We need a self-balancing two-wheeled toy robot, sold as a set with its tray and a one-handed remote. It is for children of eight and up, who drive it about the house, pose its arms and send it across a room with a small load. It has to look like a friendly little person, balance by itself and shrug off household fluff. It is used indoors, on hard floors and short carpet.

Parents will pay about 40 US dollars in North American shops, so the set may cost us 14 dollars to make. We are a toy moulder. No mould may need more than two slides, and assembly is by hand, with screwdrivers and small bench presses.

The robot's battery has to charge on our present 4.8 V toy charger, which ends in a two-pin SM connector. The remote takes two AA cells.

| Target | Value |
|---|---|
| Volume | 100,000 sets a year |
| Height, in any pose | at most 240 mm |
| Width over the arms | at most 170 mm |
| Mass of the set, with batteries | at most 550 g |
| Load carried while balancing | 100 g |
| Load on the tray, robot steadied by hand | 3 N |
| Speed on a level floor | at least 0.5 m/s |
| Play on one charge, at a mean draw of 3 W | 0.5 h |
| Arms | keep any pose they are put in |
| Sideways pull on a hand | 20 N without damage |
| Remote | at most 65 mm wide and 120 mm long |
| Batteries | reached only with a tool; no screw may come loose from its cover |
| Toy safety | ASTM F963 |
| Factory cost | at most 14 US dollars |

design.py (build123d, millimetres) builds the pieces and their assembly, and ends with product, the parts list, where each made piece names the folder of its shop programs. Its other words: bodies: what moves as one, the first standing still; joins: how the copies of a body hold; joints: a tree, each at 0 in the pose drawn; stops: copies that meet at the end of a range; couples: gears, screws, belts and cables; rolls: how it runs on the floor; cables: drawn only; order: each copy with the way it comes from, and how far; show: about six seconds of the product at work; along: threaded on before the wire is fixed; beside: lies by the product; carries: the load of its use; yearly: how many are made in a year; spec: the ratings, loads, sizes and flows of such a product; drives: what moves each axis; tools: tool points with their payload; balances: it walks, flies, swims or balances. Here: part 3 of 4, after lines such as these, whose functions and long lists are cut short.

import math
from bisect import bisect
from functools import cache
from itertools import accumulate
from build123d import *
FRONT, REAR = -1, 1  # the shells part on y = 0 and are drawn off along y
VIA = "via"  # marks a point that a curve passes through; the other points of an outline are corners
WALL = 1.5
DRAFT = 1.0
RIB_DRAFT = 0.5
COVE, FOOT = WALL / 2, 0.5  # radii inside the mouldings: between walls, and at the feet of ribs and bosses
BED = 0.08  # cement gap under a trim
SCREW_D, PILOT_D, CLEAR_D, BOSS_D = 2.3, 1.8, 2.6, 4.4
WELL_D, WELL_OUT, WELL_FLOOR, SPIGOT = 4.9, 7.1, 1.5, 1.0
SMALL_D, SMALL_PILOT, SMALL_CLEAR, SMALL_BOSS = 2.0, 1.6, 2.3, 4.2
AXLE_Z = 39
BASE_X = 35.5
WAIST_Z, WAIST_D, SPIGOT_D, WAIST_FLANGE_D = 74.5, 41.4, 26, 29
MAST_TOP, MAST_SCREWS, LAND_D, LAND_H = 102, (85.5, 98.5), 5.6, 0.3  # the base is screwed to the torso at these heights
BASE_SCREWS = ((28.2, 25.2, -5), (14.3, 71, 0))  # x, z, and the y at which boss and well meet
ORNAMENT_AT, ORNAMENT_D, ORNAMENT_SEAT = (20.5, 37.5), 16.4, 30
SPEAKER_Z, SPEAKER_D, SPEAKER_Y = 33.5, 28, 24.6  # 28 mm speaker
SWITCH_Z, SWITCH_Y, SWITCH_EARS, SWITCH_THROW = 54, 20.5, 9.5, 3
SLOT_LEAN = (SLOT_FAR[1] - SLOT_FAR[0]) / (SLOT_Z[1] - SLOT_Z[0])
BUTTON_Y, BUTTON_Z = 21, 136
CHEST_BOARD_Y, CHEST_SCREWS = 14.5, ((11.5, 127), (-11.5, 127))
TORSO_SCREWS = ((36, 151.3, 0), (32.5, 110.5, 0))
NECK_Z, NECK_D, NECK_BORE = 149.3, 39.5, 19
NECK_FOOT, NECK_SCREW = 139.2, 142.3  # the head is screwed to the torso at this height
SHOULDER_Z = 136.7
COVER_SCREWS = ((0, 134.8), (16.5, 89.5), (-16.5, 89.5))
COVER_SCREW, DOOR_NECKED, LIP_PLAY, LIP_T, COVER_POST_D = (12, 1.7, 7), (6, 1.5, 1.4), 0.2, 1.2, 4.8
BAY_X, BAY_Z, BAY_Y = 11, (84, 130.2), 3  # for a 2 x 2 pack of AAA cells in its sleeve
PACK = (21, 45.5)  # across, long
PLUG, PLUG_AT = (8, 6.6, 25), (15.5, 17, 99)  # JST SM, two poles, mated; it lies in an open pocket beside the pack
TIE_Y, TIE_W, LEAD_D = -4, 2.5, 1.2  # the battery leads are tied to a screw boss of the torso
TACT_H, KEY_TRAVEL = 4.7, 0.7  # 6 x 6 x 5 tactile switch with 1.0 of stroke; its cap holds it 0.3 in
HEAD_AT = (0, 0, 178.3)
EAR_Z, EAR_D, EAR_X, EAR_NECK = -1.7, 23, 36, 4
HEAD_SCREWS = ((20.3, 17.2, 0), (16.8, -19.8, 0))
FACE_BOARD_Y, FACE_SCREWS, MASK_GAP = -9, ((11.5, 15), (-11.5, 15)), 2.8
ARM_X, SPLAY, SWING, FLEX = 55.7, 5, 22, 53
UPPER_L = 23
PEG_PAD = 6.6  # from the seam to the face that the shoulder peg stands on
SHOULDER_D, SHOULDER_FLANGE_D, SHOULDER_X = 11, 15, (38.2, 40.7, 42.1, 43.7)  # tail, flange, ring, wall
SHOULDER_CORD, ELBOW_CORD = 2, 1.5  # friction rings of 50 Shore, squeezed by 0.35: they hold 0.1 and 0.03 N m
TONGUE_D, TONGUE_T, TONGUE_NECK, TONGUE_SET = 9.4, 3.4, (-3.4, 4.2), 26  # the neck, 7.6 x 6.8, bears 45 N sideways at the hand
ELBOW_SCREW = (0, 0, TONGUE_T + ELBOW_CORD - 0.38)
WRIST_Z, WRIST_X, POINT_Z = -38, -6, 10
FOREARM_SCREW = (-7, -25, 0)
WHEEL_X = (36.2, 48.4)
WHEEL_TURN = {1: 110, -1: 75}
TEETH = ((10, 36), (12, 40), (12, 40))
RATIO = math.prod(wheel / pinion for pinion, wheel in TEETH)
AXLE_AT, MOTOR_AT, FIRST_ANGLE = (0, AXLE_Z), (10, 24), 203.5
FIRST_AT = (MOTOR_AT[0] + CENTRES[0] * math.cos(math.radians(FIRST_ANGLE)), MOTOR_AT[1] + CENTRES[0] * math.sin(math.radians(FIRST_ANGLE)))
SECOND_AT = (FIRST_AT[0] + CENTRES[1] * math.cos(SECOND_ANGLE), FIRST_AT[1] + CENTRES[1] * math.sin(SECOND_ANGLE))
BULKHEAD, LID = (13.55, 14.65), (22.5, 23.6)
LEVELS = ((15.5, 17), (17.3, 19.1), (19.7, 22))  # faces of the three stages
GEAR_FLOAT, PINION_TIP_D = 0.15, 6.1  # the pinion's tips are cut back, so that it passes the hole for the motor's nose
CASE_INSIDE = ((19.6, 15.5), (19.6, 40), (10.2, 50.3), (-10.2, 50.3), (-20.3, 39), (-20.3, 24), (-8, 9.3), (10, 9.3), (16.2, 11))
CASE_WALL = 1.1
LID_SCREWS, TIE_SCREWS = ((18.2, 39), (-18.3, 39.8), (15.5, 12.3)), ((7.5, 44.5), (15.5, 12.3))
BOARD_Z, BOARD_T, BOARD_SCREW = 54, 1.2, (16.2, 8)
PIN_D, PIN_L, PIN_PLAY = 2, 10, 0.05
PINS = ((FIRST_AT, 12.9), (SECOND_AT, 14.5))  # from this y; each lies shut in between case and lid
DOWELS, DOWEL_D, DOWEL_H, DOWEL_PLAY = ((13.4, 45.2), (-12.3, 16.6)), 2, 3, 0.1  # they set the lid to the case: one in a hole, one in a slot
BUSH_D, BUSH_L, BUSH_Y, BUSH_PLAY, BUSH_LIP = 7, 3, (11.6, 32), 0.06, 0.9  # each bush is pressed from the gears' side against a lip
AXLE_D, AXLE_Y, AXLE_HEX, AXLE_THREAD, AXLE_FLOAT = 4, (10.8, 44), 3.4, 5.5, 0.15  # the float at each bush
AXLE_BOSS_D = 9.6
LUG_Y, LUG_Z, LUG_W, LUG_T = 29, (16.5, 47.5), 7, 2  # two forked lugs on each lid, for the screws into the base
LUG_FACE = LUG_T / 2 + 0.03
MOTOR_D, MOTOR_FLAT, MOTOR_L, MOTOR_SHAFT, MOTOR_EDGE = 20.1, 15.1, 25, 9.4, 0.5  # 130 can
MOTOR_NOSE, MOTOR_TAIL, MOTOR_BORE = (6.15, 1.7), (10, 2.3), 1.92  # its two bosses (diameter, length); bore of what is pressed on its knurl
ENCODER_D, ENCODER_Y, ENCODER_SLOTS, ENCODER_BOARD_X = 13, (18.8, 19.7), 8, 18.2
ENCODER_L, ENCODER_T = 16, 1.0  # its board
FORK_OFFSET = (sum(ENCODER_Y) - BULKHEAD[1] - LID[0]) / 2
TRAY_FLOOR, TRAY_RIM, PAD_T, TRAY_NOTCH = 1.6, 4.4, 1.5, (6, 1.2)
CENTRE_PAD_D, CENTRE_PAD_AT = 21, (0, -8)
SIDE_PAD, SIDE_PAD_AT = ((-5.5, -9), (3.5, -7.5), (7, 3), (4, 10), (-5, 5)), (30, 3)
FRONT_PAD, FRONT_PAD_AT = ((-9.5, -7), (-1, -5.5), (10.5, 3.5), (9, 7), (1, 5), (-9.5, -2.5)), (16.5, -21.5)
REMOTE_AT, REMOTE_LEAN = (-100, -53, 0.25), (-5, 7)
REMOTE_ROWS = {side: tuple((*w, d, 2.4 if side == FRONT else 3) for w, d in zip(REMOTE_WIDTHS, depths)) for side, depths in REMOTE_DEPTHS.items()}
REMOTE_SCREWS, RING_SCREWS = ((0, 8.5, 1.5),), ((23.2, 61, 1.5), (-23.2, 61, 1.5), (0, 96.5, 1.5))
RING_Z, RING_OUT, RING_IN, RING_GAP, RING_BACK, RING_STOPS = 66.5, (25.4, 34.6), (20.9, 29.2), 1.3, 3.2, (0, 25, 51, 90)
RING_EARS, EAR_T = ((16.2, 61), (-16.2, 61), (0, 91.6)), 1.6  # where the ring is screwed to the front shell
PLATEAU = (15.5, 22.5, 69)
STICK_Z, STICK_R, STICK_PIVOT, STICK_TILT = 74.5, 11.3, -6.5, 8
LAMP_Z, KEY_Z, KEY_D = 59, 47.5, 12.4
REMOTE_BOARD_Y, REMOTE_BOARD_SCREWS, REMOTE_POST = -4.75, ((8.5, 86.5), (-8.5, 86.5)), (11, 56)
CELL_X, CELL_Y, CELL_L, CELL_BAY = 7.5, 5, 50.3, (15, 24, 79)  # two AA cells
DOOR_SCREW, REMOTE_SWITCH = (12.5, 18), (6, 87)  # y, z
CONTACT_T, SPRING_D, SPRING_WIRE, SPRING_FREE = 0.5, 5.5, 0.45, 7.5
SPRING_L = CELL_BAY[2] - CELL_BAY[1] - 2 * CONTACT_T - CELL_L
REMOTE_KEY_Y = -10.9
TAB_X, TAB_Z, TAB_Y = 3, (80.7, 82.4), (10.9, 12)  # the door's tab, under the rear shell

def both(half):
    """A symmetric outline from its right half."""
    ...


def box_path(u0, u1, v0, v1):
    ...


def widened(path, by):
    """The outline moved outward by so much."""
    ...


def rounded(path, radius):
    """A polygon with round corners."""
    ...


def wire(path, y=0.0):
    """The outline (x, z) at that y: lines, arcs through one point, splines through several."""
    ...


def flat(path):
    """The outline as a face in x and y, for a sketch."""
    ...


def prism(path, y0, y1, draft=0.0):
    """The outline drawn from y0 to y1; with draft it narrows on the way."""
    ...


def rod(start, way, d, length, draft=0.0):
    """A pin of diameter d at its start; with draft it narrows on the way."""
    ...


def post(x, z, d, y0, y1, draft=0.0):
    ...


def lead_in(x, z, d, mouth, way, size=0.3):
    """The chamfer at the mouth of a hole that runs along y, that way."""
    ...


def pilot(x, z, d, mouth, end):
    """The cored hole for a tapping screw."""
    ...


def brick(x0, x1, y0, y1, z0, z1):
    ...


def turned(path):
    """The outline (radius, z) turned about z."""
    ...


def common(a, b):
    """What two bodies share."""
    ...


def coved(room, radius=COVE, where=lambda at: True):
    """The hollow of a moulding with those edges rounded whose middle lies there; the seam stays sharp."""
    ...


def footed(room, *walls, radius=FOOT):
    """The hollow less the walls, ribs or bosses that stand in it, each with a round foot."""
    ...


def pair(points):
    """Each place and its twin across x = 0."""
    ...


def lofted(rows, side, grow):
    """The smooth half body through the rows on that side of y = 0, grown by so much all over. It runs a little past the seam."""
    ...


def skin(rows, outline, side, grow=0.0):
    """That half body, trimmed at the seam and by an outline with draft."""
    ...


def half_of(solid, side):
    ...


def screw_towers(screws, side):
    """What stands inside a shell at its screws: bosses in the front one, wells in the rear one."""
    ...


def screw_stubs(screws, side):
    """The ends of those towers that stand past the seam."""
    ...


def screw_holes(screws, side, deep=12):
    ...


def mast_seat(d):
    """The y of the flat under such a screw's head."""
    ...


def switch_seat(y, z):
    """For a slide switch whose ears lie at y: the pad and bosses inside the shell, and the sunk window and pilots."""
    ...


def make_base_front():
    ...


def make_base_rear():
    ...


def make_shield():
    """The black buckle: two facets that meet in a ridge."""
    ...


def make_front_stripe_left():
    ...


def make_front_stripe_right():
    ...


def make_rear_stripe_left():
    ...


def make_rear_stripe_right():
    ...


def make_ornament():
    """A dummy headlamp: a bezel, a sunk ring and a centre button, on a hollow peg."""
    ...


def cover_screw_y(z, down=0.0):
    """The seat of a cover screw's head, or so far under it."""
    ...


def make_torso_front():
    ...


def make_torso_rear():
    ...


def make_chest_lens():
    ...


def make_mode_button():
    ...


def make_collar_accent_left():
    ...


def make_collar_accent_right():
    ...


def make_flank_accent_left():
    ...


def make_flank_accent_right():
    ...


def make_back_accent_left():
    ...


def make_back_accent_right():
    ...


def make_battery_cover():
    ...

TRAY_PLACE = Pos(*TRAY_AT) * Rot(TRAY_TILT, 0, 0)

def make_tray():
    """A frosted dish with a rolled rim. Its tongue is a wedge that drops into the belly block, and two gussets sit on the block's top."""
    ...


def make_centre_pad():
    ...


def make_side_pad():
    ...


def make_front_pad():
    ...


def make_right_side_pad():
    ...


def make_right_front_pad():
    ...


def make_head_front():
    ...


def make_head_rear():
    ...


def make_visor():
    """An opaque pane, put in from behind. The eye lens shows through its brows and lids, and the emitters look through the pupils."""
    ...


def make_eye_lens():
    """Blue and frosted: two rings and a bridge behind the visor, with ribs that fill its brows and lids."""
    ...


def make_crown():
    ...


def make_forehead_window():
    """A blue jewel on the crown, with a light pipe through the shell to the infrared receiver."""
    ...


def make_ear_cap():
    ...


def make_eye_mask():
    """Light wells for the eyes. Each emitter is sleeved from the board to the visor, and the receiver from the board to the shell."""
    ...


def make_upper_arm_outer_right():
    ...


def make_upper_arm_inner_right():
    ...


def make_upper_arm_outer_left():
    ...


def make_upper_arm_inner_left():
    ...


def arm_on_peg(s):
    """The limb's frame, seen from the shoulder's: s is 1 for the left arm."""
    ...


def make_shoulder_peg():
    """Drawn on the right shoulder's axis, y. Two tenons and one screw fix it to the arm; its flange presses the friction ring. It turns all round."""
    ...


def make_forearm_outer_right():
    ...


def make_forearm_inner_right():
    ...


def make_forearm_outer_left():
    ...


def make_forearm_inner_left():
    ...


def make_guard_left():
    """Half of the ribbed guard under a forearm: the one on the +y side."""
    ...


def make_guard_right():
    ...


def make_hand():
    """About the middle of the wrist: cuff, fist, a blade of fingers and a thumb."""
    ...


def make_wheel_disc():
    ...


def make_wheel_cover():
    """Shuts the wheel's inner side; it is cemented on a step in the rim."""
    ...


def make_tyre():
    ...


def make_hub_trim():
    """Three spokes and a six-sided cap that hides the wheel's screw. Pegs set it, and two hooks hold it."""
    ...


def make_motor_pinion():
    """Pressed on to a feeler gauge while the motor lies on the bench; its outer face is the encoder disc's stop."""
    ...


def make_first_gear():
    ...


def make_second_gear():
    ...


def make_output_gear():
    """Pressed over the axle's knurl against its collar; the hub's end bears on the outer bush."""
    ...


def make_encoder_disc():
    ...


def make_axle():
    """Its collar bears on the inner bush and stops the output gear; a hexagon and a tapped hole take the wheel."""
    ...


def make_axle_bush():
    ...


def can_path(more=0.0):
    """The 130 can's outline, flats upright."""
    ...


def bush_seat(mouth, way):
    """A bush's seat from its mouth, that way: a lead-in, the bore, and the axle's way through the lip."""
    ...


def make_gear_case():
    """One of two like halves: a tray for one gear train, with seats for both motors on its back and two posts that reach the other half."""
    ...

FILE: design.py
def make_gear_lid():
    """Closes a gear train and carries the outer bush. Two dowels set it to the case, and its lugs fix the drive in the base."""
    under, over = LID
    mouths, (near, far) = (LEVELS[1][1] + 0.1 + GEAR_FLOAT, under), DOWELS
    with BuildPart() as lid:
        add(prism(rounded(widened(CASE_INSIDE, CASE_WALL), 2.5), under, over))
        add(post(*AXLE_AT, AXLE_BOSS_D - 0.05, BUSH_Y[1] + BUSH_L + BUSH_LIP, over - 0.5, -RIB_DRAFT))
        add(post(*FIRST_AT, SMALL_BOSS, under + 0.5, mouths[0], DRAFT))
        cap = PINS[1][1] + PIN_L + 0.1
        add([post(*SECOND_AT, 4, over - 0.5, cap + 0.45), post(*SECOND_AT, 4, cap + 0.45, cap + 0.95, 45)])
        add(prism(box_path(-0.5, 0.5, AXLE_Z - 6.3, AXLE_Z + 6.3), BASE_X - WALL - 0.3, over - 0.5, -RIB_DRAFT))  # these ribs centre the drive between the base's walls
        for z in LUG_Z:
            lug = prism(box_path(-LUG_T / 2, LUG_T / 2, z - LUG_W / 2, z + LUG_W / 2), LUG_Y + 2.6, over - 0.5, -RIB_DRAFT)
            fork = [rod((-3, LUG_Y, z), (1, 0, 0), CLEAR_D, 6), prism(box_path(-3, 3, z - CLEAR_D / 2, z + CLEAR_D / 2), LUG_Y, LUG_Y + 3, -DRAFT)]
            add([lug.cut(*fork), prism(box_path(-3.2, 3.2, z - 0.55, z + 0.55), over + 1.8, over - 0.5, -DRAFT)])
        # a tongue that shuts the encoder's window and holds the board against its stops; the lead leaves beside it
        back = ENCODER_BOARD_X + ENCODER_T + 0.1
        add(prism(box_path(back, back + 1.35, MOTOR_AT[1] - ENCODER_L / 2 + 0.1, MOTOR_AT[1] + 2.6), under + 0.1, BULKHEAD[1] + 0.4, RIB_DRAFT))
        holes = [post(*MOTOR_AT, 3, 20, 25), post(*AXLE_AT, BUSH_D + 0.3, BUSH_Y[1] - 0.1, under - 1, -RIB_DRAFT)]
        holes += [*bush_seat(BUSH_Y[1], 1), post(*near, DOWEL_D + DOWEL_PLAY, 20, 25)]
        holes += [hole for (at, y), mouth in zip(PINS, mouths) for hole in (post(*at, PIN_D + PIN_PLAY, 15, y + PIN_L + 0.1), lead_in(*at, PIN_D, mouth, 1, 0.4))]
        add([*holes, *(post(x, z, SMALL_CLEAR, 20, 25) for x, z in LID_SCREWS)], mode=Mode.SUBTRACT)
        with BuildSketch(Plane.XZ.offset(-over)):
            with Locations(far):
                SlotOverall(DOWEL_D + 0.6, DOWEL_D + DOWEL_PLAY, rotation=math.degrees(math.atan2(near[1] - far[1], near[0] - far[0])))
        extrude(amount=over - under, mode=Mode.SUBTRACT)
    return lid.part


# ---------------------------------------------------------------- circuit boards, parts side up
MAIN_OUTLINE = both(((24, -22), (26, -18), (26, 15.5), (24, 17.5), (9, 17.5), (9, 11.5)))
MAIN_HOLES = [(s * BOARD_SCREW[0], t * BOARD_SCREW[1]) for s in (1, -1) for t in (1, -1)]
FACE_OUTLINE, FACE_HOLES = both(((15.5, 18.5), (15.5, 11), (22, 7), (22, -11))), FACE_SCREWS
CHEST_OUTLINE, CHEST_HOLES = box_path(-15, 15, -17, 12.5), [(x, 0) for x, z in CHEST_SCREWS]
ENCODER_OUTLINE = box_path(-3.75, 3.75, -ENCODER_L / 2, ENCODER_L / 2)
TAG_Z = CELL_BAY[2] - CONTACT_T / 2  # the cell contacts' tags and their leads lie in two open slots of the remote's board
REMOTE_OUTLINE = both(((13.5, 89.3), (13.5, TAG_Z + 2), (CELL_X - 2.1, TAG_Z + 2), (CELL_X - 2.1, TAG_Z - 2), (13.5, TAG_Z - 2), (13.5, 36)))
REMOTE_HOLES, REMOTE_SOCKET = REMOTE_BOARD_SCREWS, (0, 40.3)
BOARD_HOLE, LEAD_PITCH, SOCKET_PITCH = 2.2, 1.5, 1.25
BATTERY_PITCH, BATTERY_SOCKET_H = 2.5, 7  # JST XH
SOCKETS = {"battery": (9.4, 8), "switch": (14.5, 14.6), "left motor": (-22, -9.2), "right motor": (-22, 9.2), "speaker": (-12.4, 14.6),
           "left encoder": (16.5, -19), "right encoder": (-19.5, 14.6), "chest": (7, -19), "face": (-6, -19), "antenna": (23.5, 8)}
LEADS = {"face": (0, -8.5), "chest": (0, -1), "encoder": (0.5, -4.9), "antenna": (11.8, 74.6)}  # where wires are soldered in


def board(outline, holes, thickness=BOARD_T):
    with BuildPart() as plate:
        with BuildSketch():
            add(flat(outline))
            if holes:
                with Locations(*holes):
                    Circle(BOARD_HOLE / 2, mode=Mode.SUBTRACT)
        extrude(amount=thickness)
    return plate.part


def make_main_board():
    return board(MAIN_OUTLINE, MAIN_HOLES)


def make_face_board():
    return board(FACE_OUTLINE, FACE_HOLES)


def make_chest_board():
    return board(CHEST_OUTLINE, CHEST_HOLES)


def make_encoder_board():
    return board(ENCODER_OUTLINE, (), ENCODER_T)


def make_remote_board():
    return board(REMOTE_OUTLINE, REMOTE_HOLES)


# ---------------------------------------------------------------- remote
@cache
def remote_skin(side, grow=0.0):
    return half_of(lofted(REMOTE_ROWS[side], side, grow), side)


def remote_room(side):
    return skin(REMOTE_ROWS[side], box_path(-40, 40, 2.7, 105), side, -WALL)


def oval(a, b, z, y0, y1):
    return Solid.extrude(Face(Wire.make_ellipse(a, b, Plane((0, y0, z), x_dir=(1, 0, 0), z_dir=(0, -1, 0)))), (0, y1 - y0, 0))

def ring_segments(play=0.0):
    """The twelve windows of the ring, as cutters along y."""
    at = lambda size, by, deg: ((size[0] + by) * math.cos(math.radians(deg)), RING_Z + (size[1] + by) * math.sin(math.radians(deg)))
    stops = [q * 180 + a for q in (0, 1) for a in (*RING_STOPS[:-1], *(180 - b for b in RING_STOPS[:0:-1]))] + [360]
    out = []
    for a, b in zip(stops, stops[1:]):
        a, b = (deg + way * math.degrees((RING_GAP / 2 + play) / math.hypot(21 * math.sin(math.radians(deg)), 32 * math.cos(math.radians(deg))))
                for deg, way in ((a, 1), (b, -1)))
        out.append(prism((at(RING_OUT, -play, a), (*at(RING_OUT, -play, (a + b) / 2), VIA), at(RING_OUT, -play, b), at(RING_IN, play, b),
                          (*at(RING_IN, play, (a + b) / 2), VIA), at(RING_IN, play, a)), -RING_BACK, -20, DRAFT))
    return out


def stick_opening(more=0.0):
    return Pos(0, STICK_PIVOT, STICK_Z) * Rot(90, 0, 0) * turned(((0, 2), (STICK_R + 0.6 + more, 2), (9.5 + more, 6.75), (9.5 + more, 12), (0, 12)))


def make_remote_front():
    with BuildPart() as shell:
        add(remote_skin(FRONT))
        add(common(remote_skin(FRONT, 0.45), oval(*PLATEAU, -2, -20)))
        inside = [*screw_towers(REMOTE_SCREWS, FRONT), post(0, KEY_Z, KEY_D + 3.4, REMOTE_KEY_Y, -20)]
        inside += [post(x, z, d, REMOTE_BOARD_Y, -20, -RIB_DRAFT)
                   for d, places in ((SMALL_BOSS, REMOTE_BOARD_SCREWS + RING_EARS), (2.4, pair([REMOTE_POST]))) for x, z in places]
        add(remote_room(FRONT).cut(*inside), mode=Mode.SUBTRACT)
        add(screw_stubs(REMOTE_SCREWS, FRONT))
        add([*ring_segments(), stick_opening(), post(0, LAMP_Z, 3.1, -5, -20), post(0, KEY_Z, KEY_D + 0.4, -5, -20),
             *screw_holes(REMOTE_SCREWS, FRONT, 6.4)], mode=Mode.SUBTRACT)
        add([pilot(x, z, SMALL_PILOT, -4, REMOTE_BOARD_Y - deep) for deep, places in ((5.4, REMOTE_BOARD_SCREWS), (5, RING_EARS)) for x, z in places],
            mode=Mode.SUBTRACT)
    return shell.part


def ear_frames():
    """At each ear's screw hole, with x toward its tower."""
    return [(Pos(x, 0, z) * Rot(0, -math.degrees(math.atan2(v - z, u - x)), 0), math.dist((x, z), (u, v))) for (x, z), (u, v, _) in zip(RING_EARS, RING_SCREWS)]


def make_remote_ring():
    """The plated ring whose twelve segments show through the front shell. Three ears screw it to that shell, and it takes three of the rear shell's screws."""
    band = oval(RING_IN[0] + 2.2, RING_IN[1] + 2.4, RING_Z, -0.5, -21).cut(oval(RING_IN[0] - 1.3, RING_IN[1] - 1.3, RING_Z, 0, -22))
    under, back, half = remote_skin(FRONT, -WALL - BED), REMOTE_BOARD_Y + EAR_T, SMALL_BOSS / 2
    with BuildPart() as ring:
        add(common(remote_skin(FRONT, -0.15), Compound(ring_segments(0.1))))
        add(common(under, band))
        add(remote_skin(FRONT, -2.7), mode=Mode.SUBTRACT)
        add([common(under, tower) for tower in screw_towers(RING_SCREWS, FRONT)] + screw_stubs(RING_SCREWS, FRONT))
        for frame, reach in ear_frames():
            riser = [wire(box_path(half + 0.3 + by, reach, -half - 0.1 - by, half + 0.1 + by), y) for y, by in ((back, 0), (-20, 0.3))]
            add([frame * prism(((0, half), (-half, 0, VIA), (0, -half), (reach, -half), (reach, half)), back, REMOTE_BOARD_Y, -DRAFT),
                 common(under, frame * Solid.make_loft(riser, ruled=True))])
        add([*screw_holes(RING_SCREWS, FRONT, 6.2), *(post(x, z, SMALL_CLEAR, 0, REMOTE_BOARD_Y - 1) for x, z in RING_EARS)], mode=Mode.SUBTRACT)
    return ring.part


def cell_bay(wall=0.0):
    half, low, high = CELL_BAY
    levels = ((-2.3 - 0.75 * wall, half - 4.3 + 0.3 * wall), (2 - 0.5 * wall, half + wall), (20, half + wall + 0.16))
    return Solid.make_loft([wire(box_path(-x, x, low - wall - (y - 2) / 110, high + wall + (y - 2) / 110), y) for y, x in levels], ruled=True)


def door_path(play=0.0):
    half, low, high = CELL_BAY
    z = DOOR_SCREW[1]
    return widened(both(((half + 0.7, high + 0.7), (half + 0.7, low - 0.7), (4.6, low - 0.7), (3.3, z - 1), (0, z - 3.5, VIA))), play)


def tab_seat():
    """A notch through the bay's end wall, and behind it a pocket, open to the inside, with room for the tab and its gate mark."""
    x, (root, tip) = TAB_X + 0.2, TAB_Z
    return [prism(box_path(-x, x, CELL_BAY[2] - 1, root + 0.25), TAB_Y[0] - 0.4, 20, -DRAFT),
            prism(box_path(-x, x, root + 0.15, tip + 0.7), TAB_Y[1] + 0.1, 7, -DRAFT)]


def make_remote_rear():
    screws, (half, low, high) = REMOTE_SCREWS + RING_SCREWS, CELL_BAY
    pocket, window = switch_seat(*REMOTE_SWITCH)
    y, z = DOOR_SCREW
    lengthwise = lambda at: at.Y < 3 and low + 1 < at.Z < high - 1
    bay = coved(cell_bay(1.6), 2 * WALL, lengthwise)
    with BuildPart() as shell:
        add(remote_skin(REAR))
        inside = [*pocket, bay, post(0, z, SMALL_BOSS, y - 7, 20, -RIB_DRAFT), prism(box_path(-5.6, 5.6, z - 4.6, low - 1), y - 2.9, 20, -DRAFT)]
        # the bay's walls have a round foot up to their lower corners, which run into the shell's sides
        free = common(bay, prism(both(((half - 5, low - 2), (half + 3, low + 6), (half + 3, high + 3))), -10, 25))
        room = footed(footed(coved(remote_room(REAR)), free, radius=COVE), *screw_towers(screws, REAR))
        add(room.cut(*inside), mode=Mode.SUBTRACT)
        add(common(bay, brick(-30, 30, -10, 0.2, 0, 110)))
        add(prism(door_path(0.1), 2, 20).cut(remote_skin(REAR, -1.3)), mode=Mode.SUBTRACT)
        divider = Solid.extrude(Face(Wire.make_polygon([(x, y, low + 1.6) for x, y in ((-2.2, -3), (2.2, -3), (0.45, 1.6), (-0.45, 1.6))])),
                                (0, 0, high - low - 3.2))
        add(footed(coved(cell_bay(), WALL, lengthwise), divider, radius=COVE), mode=Mode.SUBTRACT)
        # slots for the contacts' edges and tags
        slots = [prism(box_path(-half - 0.65, half + 0.65, low - 0.02, low + CONTACT_T + 0.02), 2, 20, -RIB_DRAFT),
                 *(brick(s * CELL_X - 1.48, s * CELL_X + 1.48, -5, 0, at + 0.01, at + CONTACT_T - 0.01) for s in (1, -1) for at in (low, high - CONTACT_T))]
        add([*slots, *window, *tab_seat(), *screw_holes(screws, REAR), post(0, z, 5.6, y - 1.4, 20), pilot(0, z, SMALL_PILOT, y, y - 8)],
            mode=Mode.SUBTRACT)
    return shell.part


def make_remote_door():
    y, z = DOOR_SCREW
    with BuildPart() as door:
        add(common(remote_skin(REAR), prism(door_path(), 2, 20)))
        add(remote_skin(REAR, -1.22).cut(post(0, z, 5.4, y - 1.4, 20)), mode=Mode.SUBTRACT)
        add(common(remote_skin(REAR), brick(-TAB_X, TAB_X, TAB_Y[0], 20, CELL_BAY[2] + 0.2, TAB_Z[0])))
        add(brick(-TAB_X, TAB_X, *TAB_Y, TAB_Z[0] - 0.5, TAB_Z[1]))
        add([post(0, z, 4.2, y - 0.2, 20), post(0, z, DOOR_NECKED[1] + LIP_PLAY, 5, 20)], mode=Mode.SUBTRACT)
    return door.part


def make_stick_cap():
    """About the stick's pivot: a dome with a milled knob."""
    on = lambda r, deg: (r * math.cos(math.radians(deg)), r * math.sin(math.radians(deg)))
    inner = STICK_R - 1.2
    with BuildPart() as cap:
        with BuildSketch(Plane.XZ):
            add(flat(((0, 13.6), (2, 13.7), (3.6, 14.4), (4.2, 13.8), on(STICK_R, 67.5), (*on(STICK_R, 43), VIA), on(STICK_R, 18),
                      (on(inner, 20)[0], on(STICK_R, 18)[1]), (*on(inner, 45), VIA), on(inner, 73), (2.7, 4), (1.47, 4), (1.47, 7.5), (1.2, 7.5),
                      (1.1, 12), (0, 12))))
        revolve(axis=Axis.Z)
        with BuildSketch(Plane.XY.offset(13.85)):
            with PolarLocations(3.5, 14):
                Rectangle(2.2, 0.6)
        extrude(amount=1, mode=Mode.SUBTRACT)
    return cap.part


def make_key_cap():
    """From the face of its stop flange."""
    r, tip = KEY_D / 2, REMOTE_KEY_Y - REMOTE_BOARD_Y + TACT_H
    with BuildPart() as cap:
        with BuildSketch(Plane.XZ):
            add(flat(((0, 4.5), (r / 2, 4.4, VIA), (r - 0.7, 4), (r - 0.08, 3.3), (r, 0), (r + 0.9, 0), (r + 0.9, -1), (r - 1.1, -1), (r - 1.3, 2.8),
                      (1.3, 3.1), (1.2, tip), (0, tip))))
        revolve(axis=Axis.Z)
    return cap.part


def strip_piece(path):
    with BuildPart() as contact:
        with BuildSketch():
            add(flat(path))
        extrude(amount=CONTACT_T)
    return contact.part


TAG = ((1.2, -11.8), (1.4, -10.2), (1.8, -8.6), (1.5, -8.6), (1.5, -7.3), (3, -7.3), (4.5, -4))  # half of it; its barbs catch behind the bay's floor
CONTACT_OUTLINE = both((*TAG, (4.5, 2.8), (3.5, 3.8)))
BRIDGE_OUTLINE = both(((CELL_X - 4.5, -3), *((CELL_X - u, v) for u, v in TAG[::-1]), *((CELL_X + u, v) for u, v in TAG), (CELL_X + 4.5, -3),
                       (CELL_BAY[0] + 0.6, -3), (CELL_BAY[0] + 0.6, 2.5), (CELL_BAY[0] - 0.2, 3.3)))


def make_bridge_contact():
    return strip_piece(BRIDGE_OUTLINE)


def make_cell_contact():
    return strip_piece(CONTACT_OUTLINE)


def make_cell_spring():
    with BuildPart() as spring:
        with BuildSketch():
            Circle(SPRING_D / 2)
            Circle(SPRING_D / 2 - SPRING_WIRE, mode=Mode.SUBTRACT)
        extrude(amount=SPRING_L)
    return spring.part


# ---------------------------------------------------------------- bought pieces
def revolved(path):
    with BuildPart() as piece:
        with BuildSketch(Plane.XZ):
            add(flat(path))
        revolve(axis=Axis.Z)
    return piece.part


def screw(d, length, head, high, point):
    """A pan head with a cross recess."""
    with BuildPart() as piece:
        add(revolved(((0, high), (head * 0.33, high), (head * 0.45, high * 0.8, VIA), (head / 2, high * 0.5), (head / 2, 0), (d / 2, 0),
                      (d / 2, point[0] - length), (point[1] / 2, -length), (0, -length))))
        with BuildSketch(Plane.XY.offset(high)):
            Rectangle(d, d / 4)
            Rectangle(d / 4, d)
        extrude(amount=-0.45 * d, mode=Mode.SUBTRACT)
    return piece.part


def tapping_screw(d, length):
    return screw(d, length, 1.9 * d, 0.83 * d, (0.8 * d, 0.2 * d))


def captive_screw(d, length, neck_d, neck):
    """A tapping screw whose shank is rolled thin under its head."""
    with BuildPart() as piece:
        add(tapping_screw(d, length))
        add(revolved(((neck_d / 2, 0), (d, 0), (d, -neck - 0.3), (d / 2, -neck - 0.3), (neck_d / 2, -neck))), mode=Mode.SUBTRACT)
    return piece.part


def o_ring(bore, cord):
    with BuildPart() as ring:
        Torus(bore / 2 + cord / 2, cord / 2)
    return ring.part


def make_gear_pin():
    return revolved(((0, 0), (PIN_D / 2 - 0.2, 0), (PIN_D / 2, 0.2), (PIN_D / 2, PIN_L - 0.2), (PIN_D / 2 - 0.2, PIN_L), (0, PIN_L)))


def make_motor_can():
    """130 size: front face at y = 0, with two tags and the end cap's boss, in which an anvil reaches the shaft."""
    with BuildPart() as can:
        add([prism(can_path(), 0, -MOTOR_L), post(0, 0, MOTOR_TAIL[0], -MOTOR_L, -MOTOR_L - MOTOR_TAIL[1])])
        fillet(can.edges().group_by(Axis.Y)[0] + can.edges().group_by(Axis.Y)[-1], MOTOR_EDGE)
        add(post(0, 0, MOTOR_NOSE[0], 0, MOTOR_NOSE[1]))
        add([brick(s * 3 - 0.7, s * 3 + 0.7, -MOTOR_L + 1.6, -MOTOR_L + 1.9, 8, 11.5) for s in (1, -1)])
        add([post(0, 0, 2.06, 2, -MOTOR_L - 3), post(0, 0, 13, -3, -17)], mode=Mode.SUBTRACT)
    return can.part


def make_motor_rotor():
    with BuildPart() as rotor:
        add([post(0, 0, 2, MOTOR_SHAFT, -MOTOR_L - MOTOR_TAIL[1] + 0.5), post(0, 0, 12.4, -3.1, -16.9)])
    return rotor.part


def make_motor_capacitor():
    """A ceramic disc whose legs reach both tags."""
    with BuildPart() as capacitor:
        add([post(0, 13.8, 4.4, -MOTOR_L + 1.9, -MOTOR_L + 3.9), brick(-3.3, 3.3, -MOTOR_L + 1.9, -MOTOR_L + 2.4, 12.3, 12.8)])
        add([brick(s * 3 - 0.3, s * 3 + 0.3, -MOTOR_L + 1.9, -MOTOR_L + 2.4, 10.3, 12.5) for s in (1, -1)])
    return capacitor.part


def make_optical_fork():
    with BuildPart() as fork:
        Box(5.5, 4, 4.2, align=(Align.CENTER, Align.CENTER, Align.MIN))
        with Locations((0, 0, 1.3)):
            Box(3, 5, 4, align=(Align.CENTER, Align.CENTER, Align.MIN), mode=Mode.SUBTRACT)
    return fork.part


def make_speaker():
    r = SPEAKER_D / 2
    return revolved(((0, -0.6), (4, -1.4), (r - 1.2, -0.5), (r - 1.2, 0), (r, 0), (r, -2), (7, -2.9), (6.5, -5), (0, -5)))


def make_slide_switch():
    """Its ears lie under y = 0; the knob runs in the slot."""
    with BuildPart() as switch:
        add([brick(-6, 6, -5, 0, -3, 3), prism(rounded(box_path(-SWITCH_EARS - 2.2, SWITCH_EARS + 2.2, -2.9, 2.9), 1.5), 0, -0.5),
             *(brick(x - 0.6, x + 0.6, -7.5, -5, -0.2, 0.2) for x in (-3.5, 0, 3.5))])
        travel = 1.5 + SWITCH_THROW / 2
        add([brick(-travel, travel, -3, 1, -1.55, 1.55), brick(-travel - 1, travel + 1, -3, -1, -2.05, 2.05),
             *(post(s * SWITCH_EARS, 0, 2.2, -2, 1) for s in (1, -1))], mode=Mode.SUBTRACT)
    return switch.part


def make_switch_knob():
    with BuildPart() as knob:
        add([brick(-1.5, 1.5, -1.1, 7, -1.5, 1.5), brick(-2.4, 2.4, -2.95, -1.05, -2, 2)])
        add([brick(x - 0.2, x + 0.2, 6.6, 8, -2, 2) for x in (-0.6, 0.6)], mode=Mode.SUBTRACT)
    return knob.part


def make_tact_switch():
    with BuildPart() as switch:
        Box(6, 6, 3.5, align=(Align.CENTER, Align.CENTER, Align.MIN))
        add(revolved(((0, 2 - KEY_TRAVEL), (2.3, 2 - KEY_TRAVEL), (2.3, 3), (1.8, 3), (1.8, 4), (0, 4))), mode=Mode.SUBTRACT)
    return switch.part


def make_tact_plunger():
    return revolved(((0, 2), (2.25, 2), (2.25, 3), (1.75, 3), (1.75, TACT_H), (0, TACT_H)))


def make_stick_switch():
    """A five-way navigation switch, 10 x 10."""
    with BuildPart() as switch:
        Box(10, 10, 3, align=(Align.CENTER, Align.CENTER, Align.MIN))
        with Locations((0, 0, REMOTE_BOARD_Y - STICK_PIVOT)):
            Sphere(1.55, mode=Mode.SUBTRACT)
            Cone(1.05, 1.5, 2, align=(Align.CENTER, Align.CENTER, Align.MIN), mode=Mode.SUBTRACT)
    return switch.part


def make_stick_stem():
    return revolved(((0, -1.5), (1.5, 0, VIA), (0.9, 1.2), (0.9, 2.4), (1.5, 3), (1.5, 7.5), (0, 7.5)))


def make_remote_lamp():
    with BuildPart() as lamp:
        add(revolved(((0, 0), (1.9, 0), (1.9, 1), (1.5, 1), (1.5, 3.7), (1.06, 4.76, VIA), (0, 5.2))))
        add([brick(s * 1.25 - 0.25, s * 1.25 + 0.25, -0.25, 0.25, -4, 0) for s in (1, -1)])
    return lamp.part


def make_remote_cell():
    return revolved(((0, 0), (6.75, 0), (7.15, 0.5), (7.15, 48.6), (6.75, 49.1), (2.55, 49.1), (2.55, CELL_L), (0, CELL_L)))


def make_battery_pack():
    with BuildPart() as pack:
        with BuildSketch():
            RectangleRounded(PACK[0], PACK[0], PACK[0] / 4)
        extrude(amount=PACK[1])
        chamfer(pack.edges().group_by(Axis.Z)[0] + pack.edges().group_by(Axis.Z)[-1], 0.6)
    return pack.part


def make_lead_tie():
    """Drawn tight round a screw boss of the torso and the two battery leads beside it, it takes the pull on the plug."""
    r = BOSS_D / 2 + 0.07
    with BuildPart() as tie:
        for grow, mode in ((0.9, Mode.ADD), (0, Mode.SUBTRACT)):
            with BuildSketch(Plane.XZ):
                with Locations((-LEAD_D / 2 - 0.1, 0)):
                    SlotCenterToCenter(LEAD_D + 0.2, 2 * (r + grow))
            extrude(amount=TIE_W, mode=mode)
        add(brick(-4, 0, 0.75, -TIE_W - 0.75, r + 0.4, r + 3.6))
    return tie.part


def make_battery_plug():
    wide, high, long = PLUG
    with BuildPart() as plug:
        add([brick(-wide / 2, wide / 2, 0, high - 1, 0, 18), brick(-2.9, 2.9, 0.8, 4.8, 18, long), brick(-1.5, 1.5, high - 1, high, 10, 21),
             brick(-1.5, 1.5, 4.8, high - 1, 19, 21)])
    return plug.part


# ---------------------------------------------------------------- places
SIDES = (1, -1)  # the robot's left, then its right
TO_REAR, TO_FRONT = Rot(-90, 0, 0), Rot(90, 0, 0)  # a piece's z toward +y, or toward -y
HEAD = Pos(*HEAD_AT)
REMOTE = Pos(*REMOTE_AT) * Rot(*REMOTE_LEAN, 0)


def case(s):
    return Rot(0, 0, -90 * s)


def on_shaft(s, at, angle=0.0, y=0.0):
    return case(s) * Pos(at[0], y, at[1]) * TO_REAR * Rot(0, 0, -angle)


def meshed(at, teeth, other_at, other_teeth, other_angle):
    """The angle at which a pinion's teeth lie in its wheel's gaps."""
    toward = math.degrees(math.atan2(other_at[1] - at[1], other_at[0] - at[0]))
    return toward - (0.5 - (toward + 180 - other_angle) * other_teeth / 360) * 360 / teeth


SECOND_TURN = meshed(SECOND_AT, TEETH[2][0], AXLE_AT, TEETH[2][1], 0)
FIRST_TURN = meshed(FIRST_AT, TEETH[1][0], SECOND_AT, TEETH[1][1], SECOND_TURN)
PINION_TURN = meshed(MOTOR_AT, TEETH[0][0], FIRST_AT, TEETH[0][1], FIRST_TURN)


def wheel(s, y=0.0):
    return on_shaft(s, AXLE_AT, WHEEL_TURN[s], y)


def motor(s):
    return case(s) * Pos(MOTOR_AT[0], BULKHEAD[0], MOTOR_AT[1])


def encoder(s, up=0.0, along=0.0):
    return case(s) * Plane((ENCODER_BOARD_X + ENCODER_T + 0.02 - up, (BULKHEAD[1] + LID[0]) / 2 + along, MOTOR_AT[1]), x_dir=(0, 1, 0), z_dir=(-1, 0, 0)).location


def shoulder(s=-1):
    return Pos(0, 0, SHOULDER_Z) * Rot(-SWING, 0, 0) * Rot(0, 0, 90 * s)


def upper(s):
    return shoulder() * arm_on_peg(s)


def fore(s):
    return upper(s) * Pos(0, 0, -UPPER_L) * Rot(0, -FLEX, 0)


def in_well(screws, frame=Pos()):
    return [frame * Pos(x, y + SPIGOT + WELL_FLOOR, z) * TO_REAR for x, z, y in screws]


def from_inner_side(s):
    return Rot(0, 0, 180 * (s > 0))


def on_tray(x, y):
    return TRAY_PLACE * Pos(x, y, TRAY_FLOOR)


def switch_places(frame, y, z):
    """A slide switch, its knob (switched on) and its two screws."""
    return frame * Pos(0, y, z), frame * Pos(-SWITCH_THROW / 2, y, z), [frame * Pos(s * SWITCH_EARS, y - 0.5, z) * TO_FRONT for s in SIDES]


SWITCHES = [switch_places(Pos(), SWITCH_Y, SWITCH_Z), switch_places(REMOTE, *REMOTE_SWITCH)]
KEYS = [Pos(0, -CHEST_BOARD_Y, BUTTON_Z) * TO_FRONT, REMOTE * Pos(0, REMOTE_BOARD_Y, KEY_Z) * TO_FRONT]
STICK = REMOTE * Pos(0, STICK_PIVOT, STICK_Z) * TO_FRONT
BAY_LOW, BAY_HIGH = CELL_BAY[1] + CONTACT_T, CELL_BAY[2] - CONTACT_T

if __name__ == "__main__":
    shell_screw, case_screw, short_screw, mask_screw = tapping_screw(SCREW_D, 8), tapping_screw(SMALL_D, 6), tapping_screw(SMALL_D,
            5), tapping_screw(SMALL_D, 10)
    wheel_screw, shoulder_ring, elbow_ring = screw(2, 6, 4, 1.6, (0.25, 1.5)), o_ring(SHOULDER_D, SHOULDER_CORD), o_ring(4.5, ELBOW_CORD)
    cover_screw, door_screw = captive_screw(SCREW_D, *COVER_SCREW), captive_screw(SMALL_D, *DOOR_NECKED)
    ornament, ear_cap, wheel_cover, peg, hand = make_ornament(), make_ear_cap(), make_wheel_cover(), make_shoulder_peg(), make_hand()
    guard_left, guard_right, wheel_disc, tyre, hub_trim = make_guard_left(), make_guard_right(), make_wheel_disc(), make_tyre(), make_hub_trim()
    gear_case, gear_lid, axle, bush, gear_pin = make_gear_case(), make_gear_lid(), make_axle(), make_axle_bush(), make_gear_pin()
    pinion, first_gear, second_gear, output_gear, encoder_disc = make_motor_pinion(), make_first_gear(), make_second_gear(), make_output_gear(), make_encoder_disc()
    can, rotor, capacitor, encoder_board, fork = make_motor_can(), make_motor_rotor(), make_motor_capacitor(), make_encoder_board(), make_optical_fork()
    switch, knob, tact, plunger = make_slide_switch(), make_switch_knob(), make_tact_switch(), make_tact_plunger()
    cell, contact, spring = make_remote_cell(), make_cell_contact(), make_cell_spring()
    assembly = Compound(children=[
        Pos() * make_base_front(),  # Base front-1
        Pos() * make_base_rear(),  # Base rear-1
        Pos() * make_shield(),  # Shield-1
        Pos() * make_front_stripe_left(),  # Front stripe left-1
        Pos() * make_front_stripe_right(),  # Front stripe right-1
        Pos() * make_rear_stripe_left(),  # Rear stripe left-1
        Pos() * make_rear_stripe_right(),  # Rear stripe right-1
        *[Pos(x, -ORNAMENT_SEAT, z) * TO_FRONT * ornament for x, z in pair([ORNAMENT_AT])],  # Ornament
        *[place * shell_screw for place in in_well(pair(BASE_SCREWS))],  # Base screw
        Pos(0, SPEAKER_Y, SPEAKER_Z) * TO_REAR * make_speaker(),  # Speaker-1
        *[places[0] * switch for places in SWITCHES],  # Power switch
        *[places[1] * knob for places in SWITCHES],  # Power switch knob
        *[place * short_screw for places in SWITCHES for place in places[2]],  # Switch screw
        *[case(s) * gear_case for s in SIDES],  # Gear case
        *[case(s) * gear_lid for s in SIDES],  # Gear lid
        *[on_shaft(s, (-x, z), y=BULKHEAD[1]) * case_screw for s in SIDES for x, z in TIE_SCREWS],  # Tie screw
        *[on_shaft(s, at, y=LID[1]) * case_screw for s in SIDES for at in LID_SCREWS],  # Lid screw
        *[on_shaft(s, AXLE_AT, y=y) * bush for s in SIDES for y in BUSH_Y],  # Axle bush
        *[on_shaft(s, at, y=y) * gear_pin for s in SIDES for at, y in PINS],  # Gear pin
        *[motor(s) * can for s in SIDES],  # Motor
        *[motor(s) * rotor for s in SIDES],  # Motor rotor
        *[motor(s) * capacitor for s in SIDES],  # Motor capacitor
        *[on_shaft(s, MOTOR_AT, PINION_TURN) * pinion for s in SIDES],  # Motor pinion
        *[on_shaft(s, MOTOR_AT) * encoder_disc for s in SIDES],  # Encoder disc
        *[on_shaft(s, FIRST_AT, FIRST_TURN) * first_gear for s in SIDES],  # First gear
        *[on_shaft(s, SECOND_AT, SECOND_TURN) * second_gear for s in SIDES],  # Second gear
        *[on_shaft(s, AXLE_AT) * output_gear for s in SIDES],  # Output gear
        *[wheel(s) * axle for s in SIDES],  # Axle
        *[encoder(s) * encoder_board for s in SIDES],  # Encoder board
        *[encoder(s, 1, FORK_OFFSET) * fork for s in SIDES],  # Encoder fork
        Pos(0, 0, BOARD_Z) * make_main_board(),  # Main board-1
        *[Pos(x, y, BOARD_Z + BOARD_T) * case_screw for x, y in MAIN_HOLES],  # Main board screw
        *[Pos(x, LUG_FACE, z) * TO_REAR * shell_screw for x, z in pair([(LUG_Y, z) for z in LUG_Z])],  # Drive screw
        *[wheel(s) * wheel_disc for s in SIDES],  # Wheel disc
        *[wheel(s) * wheel_cover for s in SIDES],  # Wheel cover
        *[wheel(s) * tyre for s in SIDES],  # Tyre
        *[wheel(s, AXLE_Y[1] + 1.3) * wheel_screw for s in SIDES],  # Wheel screw with nylon patch
        *[wheel(s, WHEEL_X[1]) * hub_trim for s in SIDES],  # Hub trim
        Pos() * make_torso_front(),  # Torso front-1
        Pos() * make_torso_rear(),  # Torso rear-1
        *[place * shell_screw for place in in_well(pair(TORSO_SCREWS))],  # Torso screw
        *[Pos(0, mast_seat(SPIGOT_D), z) * TO_REAR * shell_screw for z in MAST_SCREWS],  # Waist screw
        Pos(0, mast_seat(NECK_BORE), NECK_SCREW) * TO_REAR * shell_screw,  # Neck screw-1
        Pos() * make_chest_lens(),  # Chest lens-1
        Pos() * make_mode_button(),  # Mode button-1
        Pos(0, BOARD_T - CHEST_BOARD_Y, CHEST_SCREWS[0][1]) * TO_FRONT * make_chest_board(),  # Chest board-1
        *[Pos(x, BOARD_T - CHEST_BOARD_Y, z) * TO_REAR * case_screw for x, z in CHEST_SCREWS],  # Chest board screw
        *[place * tact for place in KEYS],  # Tact switch
        *[place * plunger for place in KEYS],  # Tact switch plunger
        Pos() * make_collar_accent_left(),  # Collar accent left-1
        Pos() * make_collar_accent_right(),  # Collar accent right-1
        Pos() * make_flank_accent_left(),  # Flank accent left-1
        Pos() * make_flank_accent_right(),  # Flank accent right-1
        Pos() * make_back_accent_left(),  # Back accent left-1
        Pos() * make_back_accent_right(),  # Back accent right-1
        Pos(0, BAY_Y + PACK[0] / 2, BAY_Z[0] + 0.05) * make_battery_pack(),  # Battery pack-1
        Pos(*PLUG_AT) * make_battery_plug(),  # Battery plug-1
        Pos(TORSO_SCREWS[1][0], TIE_Y, TORSO_SCREWS[1][1]) * make_lead_tie(),  # Lead tie-1
        Pos() * make_battery_cover(),  # Battery cover-1
        *[Pos(x, cover_screw_y(z), z) * TO_REAR * cover_screw for x, z in COVER_SCREWS],  # Cover screw
        HEAD * make_head_front(),  # Head front-1
        HEAD * make_head_rear(),  # Head rear-1
        *[place * shell_screw for place in in_well(pair(HEAD_SCREWS), HEAD)],  # Head screw
        HEAD * make_visor(),  # Visor-1
        HEAD * make_eye_lens(),  # Eye lens-1
        HEAD * make_crown(),  # Crown-1
        HEAD * make_forehead_window(),  # Forehead window-1
        *[HEAD * Pos(s * EAR_X, 0, EAR_Z) * Rot(0, s * 90, 0) * ear_cap for s in SIDES],  # Ear cap
        HEAD * make_eye_mask(),  # Eye mask-1
        HEAD * Pos(0, FACE_BOARD_Y + BOARD_T, 0) * TO_FRONT * make_face_board(),  # Face board-1
        *[HEAD * Pos(x, FACE_BOARD_Y + BOARD_T, z) * TO_REAR * mask_screw for x, z in FACE_SCREWS],  # Face board screw
        *[shoulder(s) * peg for s in SIDES],  # Shoulder peg
        *[shoulder(s) * Pos(0, -sum(SHOULDER_X[2:]) / 2, 0) * TO_REAR * shoulder_ring for s in SIDES],  # Shoulder ring
        *[in_well([(0, 0, PEG_PAD - SPIGOT)], upper(s) * from_inner_side(s))[0] * shell_screw for s in SIDES],  # Shoulder screw
        upper(1) * make_upper_arm_outer_left(),  # Upper arm outer left-1
        upper(1) * make_upper_arm_inner_left(),  # Upper arm inner left-1
        upper(-1) * make_upper_arm_outer_right(),  # Upper arm outer right-1
        upper(-1) * make_upper_arm_inner_right(),  # Upper arm inner right-1
        fore(1) * make_forearm_outer_left(),  # Forearm outer left-1
        fore(1) * make_forearm_inner_left(),  # Forearm inner left-1
        fore(-1) * make_forearm_outer_right(),  # Forearm outer right-1
        fore(-1) * make_forearm_inner_right(),  # Forearm inner right-1
        *[in_well([(-s * x, z, y)], fore(s) * from_inner_side(s))[0] * shell_screw for s in SIDES for x, z, y in (ELBOW_SCREW, FOREARM_SCREW)],  # Forearm screw
        *[fore(s) * Pos(0, -s * (TONGUE_T + ELBOW_SCREW[2]) / 2, 0) * TO_REAR * elbow_ring for s in SIDES],  # Elbow ring
        *[fore(s) * guard_left for s in SIDES],  # Guard left
        *[fore(s) * guard_right for s in SIDES],  # Guard right
        *[fore(s) * Pos(WRIST_X, 0, WRIST_Z) * hand for s in SIDES],  # Hand
        Pos() * make_tray(),  # Tray-1
        on_tray(*CENTRE_PAD_AT) * make_centre_pad(),  # Centre pad-1
        on_tray(*SIDE_PAD_AT) * make_side_pad(),  # Side pad-1
        on_tray(*FRONT_PAD_AT) * make_front_pad(),  # Front pad-1
        on_tray(-SIDE_PAD_AT[0], SIDE_PAD_AT[1]) * make_right_side_pad(),  # Right side pad-1

        on_tray(-FRONT_PAD_AT[0], FRONT_PAD_AT[1]) * make_right_front_pad(),  # Right front pad-1
        REMOTE * make_remote_front(),  # Remote front-1
        REMOTE * make_remote_rear(),  # Remote rear-1
        REMOTE * make_remote_ring(),  # Remote ring-1
        *[REMOTE * Pos(x, REMOTE_BOARD_Y + EAR_T, z) * TO_REAR * case_screw for x, z in RING_EARS],  # Ring screw
        REMOTE * make_remote_door(),  # Remote door-1
        *[place * shell_screw for place in in_well(REMOTE_SCREWS + RING_SCREWS, REMOTE)],  # Remote screw
        REMOTE * Pos(0, DOOR_SCREW[0] - 0.2, DOOR_SCREW[1]) * TO_REAR * door_screw,  # Door screw-1
        REMOTE * Pos(0, REMOTE_BOARD_Y + BOARD_T, 0) * TO_FRONT * make_remote_board(),  # Remote board-1
        *[REMOTE * Pos(x, REMOTE_BOARD_Y + BOARD_T, z) * TO_REAR * case_screw for x, z in REMOTE_BOARD_SCREWS],  # Remote board screw
        REMOTE * Pos(0, REMOTE_BOARD_Y, STICK_Z) * TO_FRONT * make_stick_switch(),  # Stick switch-1
        STICK * make_stick_stem(),  # Stick switch stem-1
        STICK * make_stick_cap(),  # Stick cap-1
        REMOTE * Pos(0, REMOTE_KEY_Y, KEY_Z) * TO_FRONT * make_key_cap(),  # Key cap-1
        REMOTE * Pos(0, REMOTE_BOARD_Y - 4, LAMP_Z) * TO_FRONT * make_remote_lamp(),  # Remote lamp-1
        REMOTE * Pos(0, CELL_Y, CELL_BAY[1]) * make_bridge_contact(),  # Bridge contact-1
        *[REMOTE * Pos(s * CELL_X, CELL_Y, BAY_HIGH) * contact for s in SIDES],  # Cell contact
        REMOTE * Pos(CELL_X, CELL_Y, BAY_HIGH - SPRING_L) * spring,  # Cell spring-1
        REMOTE * Pos(-CELL_X, CELL_Y, BAY_LOW) * spring,  # Cell spring-2
        REMOTE * Pos(CELL_X, CELL_Y, BAY_HIGH - SPRING_L) * Rot(180, 0, 0) * cell,  # Remote cell-1
        REMOTE * Pos(-CELL_X, CELL_Y, BAY_LOW + SPRING_L) * cell,  # Remote cell-2
    ])


# ---------------------------------------------------------------- product
WHITE, BLACK = "#f4f4f6 plastic", "#0d0d0f plastic"
BOTH = ("left", "right")
WHEEL_SCREW = "Wheel screw with nylon patch"
PADS = ("Centre pad", "Side pad", "Front pad", "Right side pad", "Right front pad")


def made(material, finish, *names):
    return {name: {"folder": name.lower().replace(" ", "_"), "material": material, "finish": finish} for name in names}


def bought(what, *names, **more):
    return {name: {"bought": what, **more} for name in names}


def captive(name, d, length, neck_d, neck):
    return bought(f"captive pan head tapping screw {d} x {length}, necked to {neck_d}", name, material="steel", finish="zinc steel",
                  threads=[{"male": True, "d": d, "pitch": -0.45 * d, "from": [0, 0, -neck - 0.3], "to": [0, 0, -length]}])


def each(name, *numbers):
    return [f"{name}-{k}" for k in numbers]


def point(place, *at):
    return [round(v, 3) for v in (place * Pos(*at)).position]


def heading(place, *way):
    return [round(v, 5) for v in (place * Pos(*way)).position - place.position]


def put(copies, way=None, travel=25):
    copies = [copies] if isinstance(copies, str) else copies
    return {"put": copies, "from": list(way), "travel": travel} if way else {"put": copies}


def group(name, *steps):
    return {"group": name, "steps": list(steps)}


BACK, FORE, UP, LEFT, RIGHT = (0, 1, 0), (0, -1, 0), (0, 0, 1), (1, 0, 0), (-1, 0, 0)
REMOTE_BACK, REMOTE_FORE, REMOTE_UP = heading(REMOTE, 0, 1, 0), heading(REMOTE, 0, -1, 0), heading(REMOTE, 0, 0, 1)
TRAY_OUT = [round(v, 5) for v in Vector(0, -SLOT_LEAN, 1).normalized()]
RUN = 140
HANDS = [(1, 1, "left"), (2, -1, "right")]  # number of the copy, side, name
MOTOR_RPM, MOTOR_STALL, EFFICIENCY, LASTING = 10000, 4.5, 0.73, 0.23  # unloaded; mN m; of three spur stages; the share of stall that it bears for long
MOTOR = f"brushed DC motor 130 size with knurled shaft, 4.8 V, {MOTOR_RPM} rpm, 1.2 A and {MOTOR_STALL} mN m at stall"
PEAK = 0.74  # the share of stall that is left at the 0.89 A which pack, fuses and bridge let through
WHEEL_STALL, WHEEL_FREE = MOTOR_STALL / 1000 * RATIO * EFFICIENCY, MOTOR_RPM * 6 / RATIO  # N m, degrees a second
REMOTE_COPIES = [*(f"{n}-1" for n in ("Remote front", "Remote rear", "Remote ring", "Remote door", "Door screw", "Remote board", "Stick switch",
                                      "Remote lamp", "Bridge contact")),
                 *each("Remote screw", 1, 2, 3, 4), *each("Remote board screw", 1, 2), *each("Cell contact", 1, 2), *each("Cell spring", 1, 2),
                 *each("Ring screw", 1, 2, 3), *each("Remote cell", 1, 2), *each("Switch screw", 3, 4),
                 "Power switch-2", "Tact switch-2"]

PIECES = {
    **made("ABS", WHITE, "Base front", "Base rear", "Torso front", "Torso rear", "Battery cover", "Head front", "Head rear", "Wheel disc", "Wheel cover",
           "Remote front", "Remote rear", "Remote door", *(f"Forearm {w} {h}" for w in ("outer", "inner") for h in BOTH)),
    **made("ABS", BLACK, "Shield", "Ornament", "Hub trim", "Mode button", "Crown", "Ear cap", "Eye mask", "Hand", "Gear case", "Gear lid",
           "Stick cap", "Key cap", "Visor",
           *(f"{n} {h}" for n in ("Front stripe", "Rear stripe", "Collar accent", "Flank accent", "Back accent", "Guard", "Upper arm outer",
                                  "Upper arm inner") for h in BOTH)),
    **made("ABS", "#77797d chrome", "Remote ring"),
    **made("PC", "#2b93f5 plastic", "Chest lens", "Eye lens"), **made("PC", "#101c66 plastic", "Forehead window"),
    **made("PC", "#dde4f0 plastic", "Tray"), **made("rubber EPDM", "black rubber", *PADS), **made("TPE", "black rubber", "Tyre"),
    **made("acetal (POM)", "white plastic", "Motor pinion", "Second gear"), **made("acetal (POM)", BLACK, "Shoulder peg", "Encoder disc"),
    **made("PA6", "#e9e2c8 plastic", "First gear", "Output gear"),
    **made("FR4", "green", "Main board", "Face board", "Chest board", "Encoder board", "Remote board"),
    **made("sintered bronze", "bronze", "Axle bush"), **made("brass C260", "nickel", "Bridge contact", "Cell contact"),
    **made("spring steel", "nickel", "Cell spring"),
    "Axle": {"folder": "axle", "material": "cold-heading steel C10C", "finish": "zinc steel",
             "threads": [{"male": False, "d": 2, "pitch": 0.4, "from": [0, 0, AXLE_Y[1]], "to": [0, 0, AXLE_Y[1] - AXLE_THREAD]}]},
    **bought("TAPPING 2.3x8", "Base screw", "Torso screw", "Head screw", "Drive screw", "Waist screw", "Neck screw", "Shoulder screw", "Forearm screw",
             "Remote screw"),
    **bought("TAPPING 2x6", "Tie screw", "Lid screw", "Chest board screw", "Ring screw", "Main board screw", "Remote board screw"),
    **captive("Cover screw", SCREW_D, *COVER_SCREW), **captive("Door screw", SMALL_D, *DOOR_NECKED),
    **bought("TAPPING 2x5", "Switch screw"),
    **bought("TAPPING 2x10", "Face board screw"), **bought("ISO7045 M2x6", WHEEL_SCREW), **bought(f"ISO2338 {PIN_D}x{PIN_L}", "Gear pin"),
    # The rings are ordered in 50 Shore, which the catalogue's name doesn't say
    **bought(f"ORING {SHOULDER_D}x{SHOULDER_CORD}", "Shoulder ring"), **bought(f"ORING 4.5x{ELBOW_CORD}", "Elbow ring"),
    **bought("CELL AA", "Remote cell", grams=23), **bought("LED 3", "Remote lamp", finish="#d9dde2 plastic"),
    **bought(MOTOR, "Motor", material="steel", finish="zinc steel", grams=12),
    **bought(MOTOR, "Motor rotor", material="steel", finish="copper", grams=5),
    **bought("ceramic suppression capacitor 100 nF 50 V", "Motor capacitor", finish="#d98a3a plastic", grams=0.1),
    **bought("two-channel optical fork, 3 mm gap (TCUT1300)", "Encoder fork", finish=BLACK, grams=0.2),
    **bought("speaker 28 mm, 8 ohm, 0.5 W", "Speaker", material="steel", finish="zinc steel", grams=5),
    **bought("slide switch with ears, 3 A 12 V, with detent", "Power switch", material="steel", finish="zinc steel", grams=1.2),
    **bought("slide switch with ears, 3 A 12 V, with detent", "Power switch knob", finish=BLACK, grams=0.1),
    **bought("tactile switch 6 x 6 x 5, 1 mm stroke, 2.5 N, spring return (EVQP0)", "Tact switch", "Tact switch plunger", finish=BLACK, grams=0.1),
    **bought("five-way navigation switch 10 x 10, spring return", "Stick switch", "Stick switch stem", finish=BLACK, grams=0.3),
    **bought("NiCd battery pack 4.8 V 0.4 Ah, 4 x AAA, with a resettable fuse and leads", "Battery pack", finish="#a5d862 plastic", grams=44),
    **bought("two-pin SM connector, 3 A", "Battery plug", finish=BLACK, grams=1),
    **bought("cable tie 2.5 mm, cut short", "Lead tie", material="PA6", finish=WHITE, grams=0.1),
}

BODIES = {"body": ["Base front-1"], "tray": ["Tray-1", *(f"{name}-1" for name in PADS)],
          "mode button": ["Mode button-1", "Tact switch plunger-1"], "power knob": ["Power switch knob-1"],
          "remote": REMOTE_COPIES, "stick": ["Stick cap-1", "Stick switch stem-1"], "remote key": ["Key cap-1", "Tact switch plunger-2"],
          "remote knob": ["Power switch knob-2"]}
JOINS = [
    *([f"{n}-1", "Base front-1", "glue"] for n in ("Shield", "Front stripe left", "Front stripe right")),
    *([c, "Base front-1", "glue"] for c in each("Ornament", 1, 2)),
    *([f"{n}-1", "Base rear-1", "glue"] for n in ("Speaker", "Rear stripe left", "Rear stripe right")),
    *([f"{n}-1", "Torso front-1", "glue"] for n in ("Chest lens", "Collar accent left", "Collar accent right", "Flank accent left",
                                                    "Flank accent right")),
    *([f"Back accent {h}-1", "Torso rear-1", "glue"] for h in BOTH),
    ["Lead tie-1", "Torso front-1", "tie"],
    ["Visor-1", "Head front-1", "glue"], ["Eye lens-1", "Visor-1", "glue"], ["Crown-1", "Head front-1", "glue"], ["Forehead window-1", "Head front-1", "glue"],
    *([c, "Tray-1", "glue"] for c in BODIES["tray"][1:]),
    ["Tact switch-1", "Chest board-1", "solder"], *([c, "Remote board-1", "solder"] for c in ("Tact switch-2", "Stick switch-1", "Remote lamp-1")),
    *([c, "Remote rear-1", "press"] for c in ("Bridge contact-1", *each("Cell contact", 1, 2))),
    ["Stick cap-1", "Stick switch stem-1", "press"],  # its dome lies under the front shell, so it can't come off
    ["Cell spring-1", "Cell contact-1", "solder"], ["Cell spring-2", "Bridge contact-1", "solder"],
]
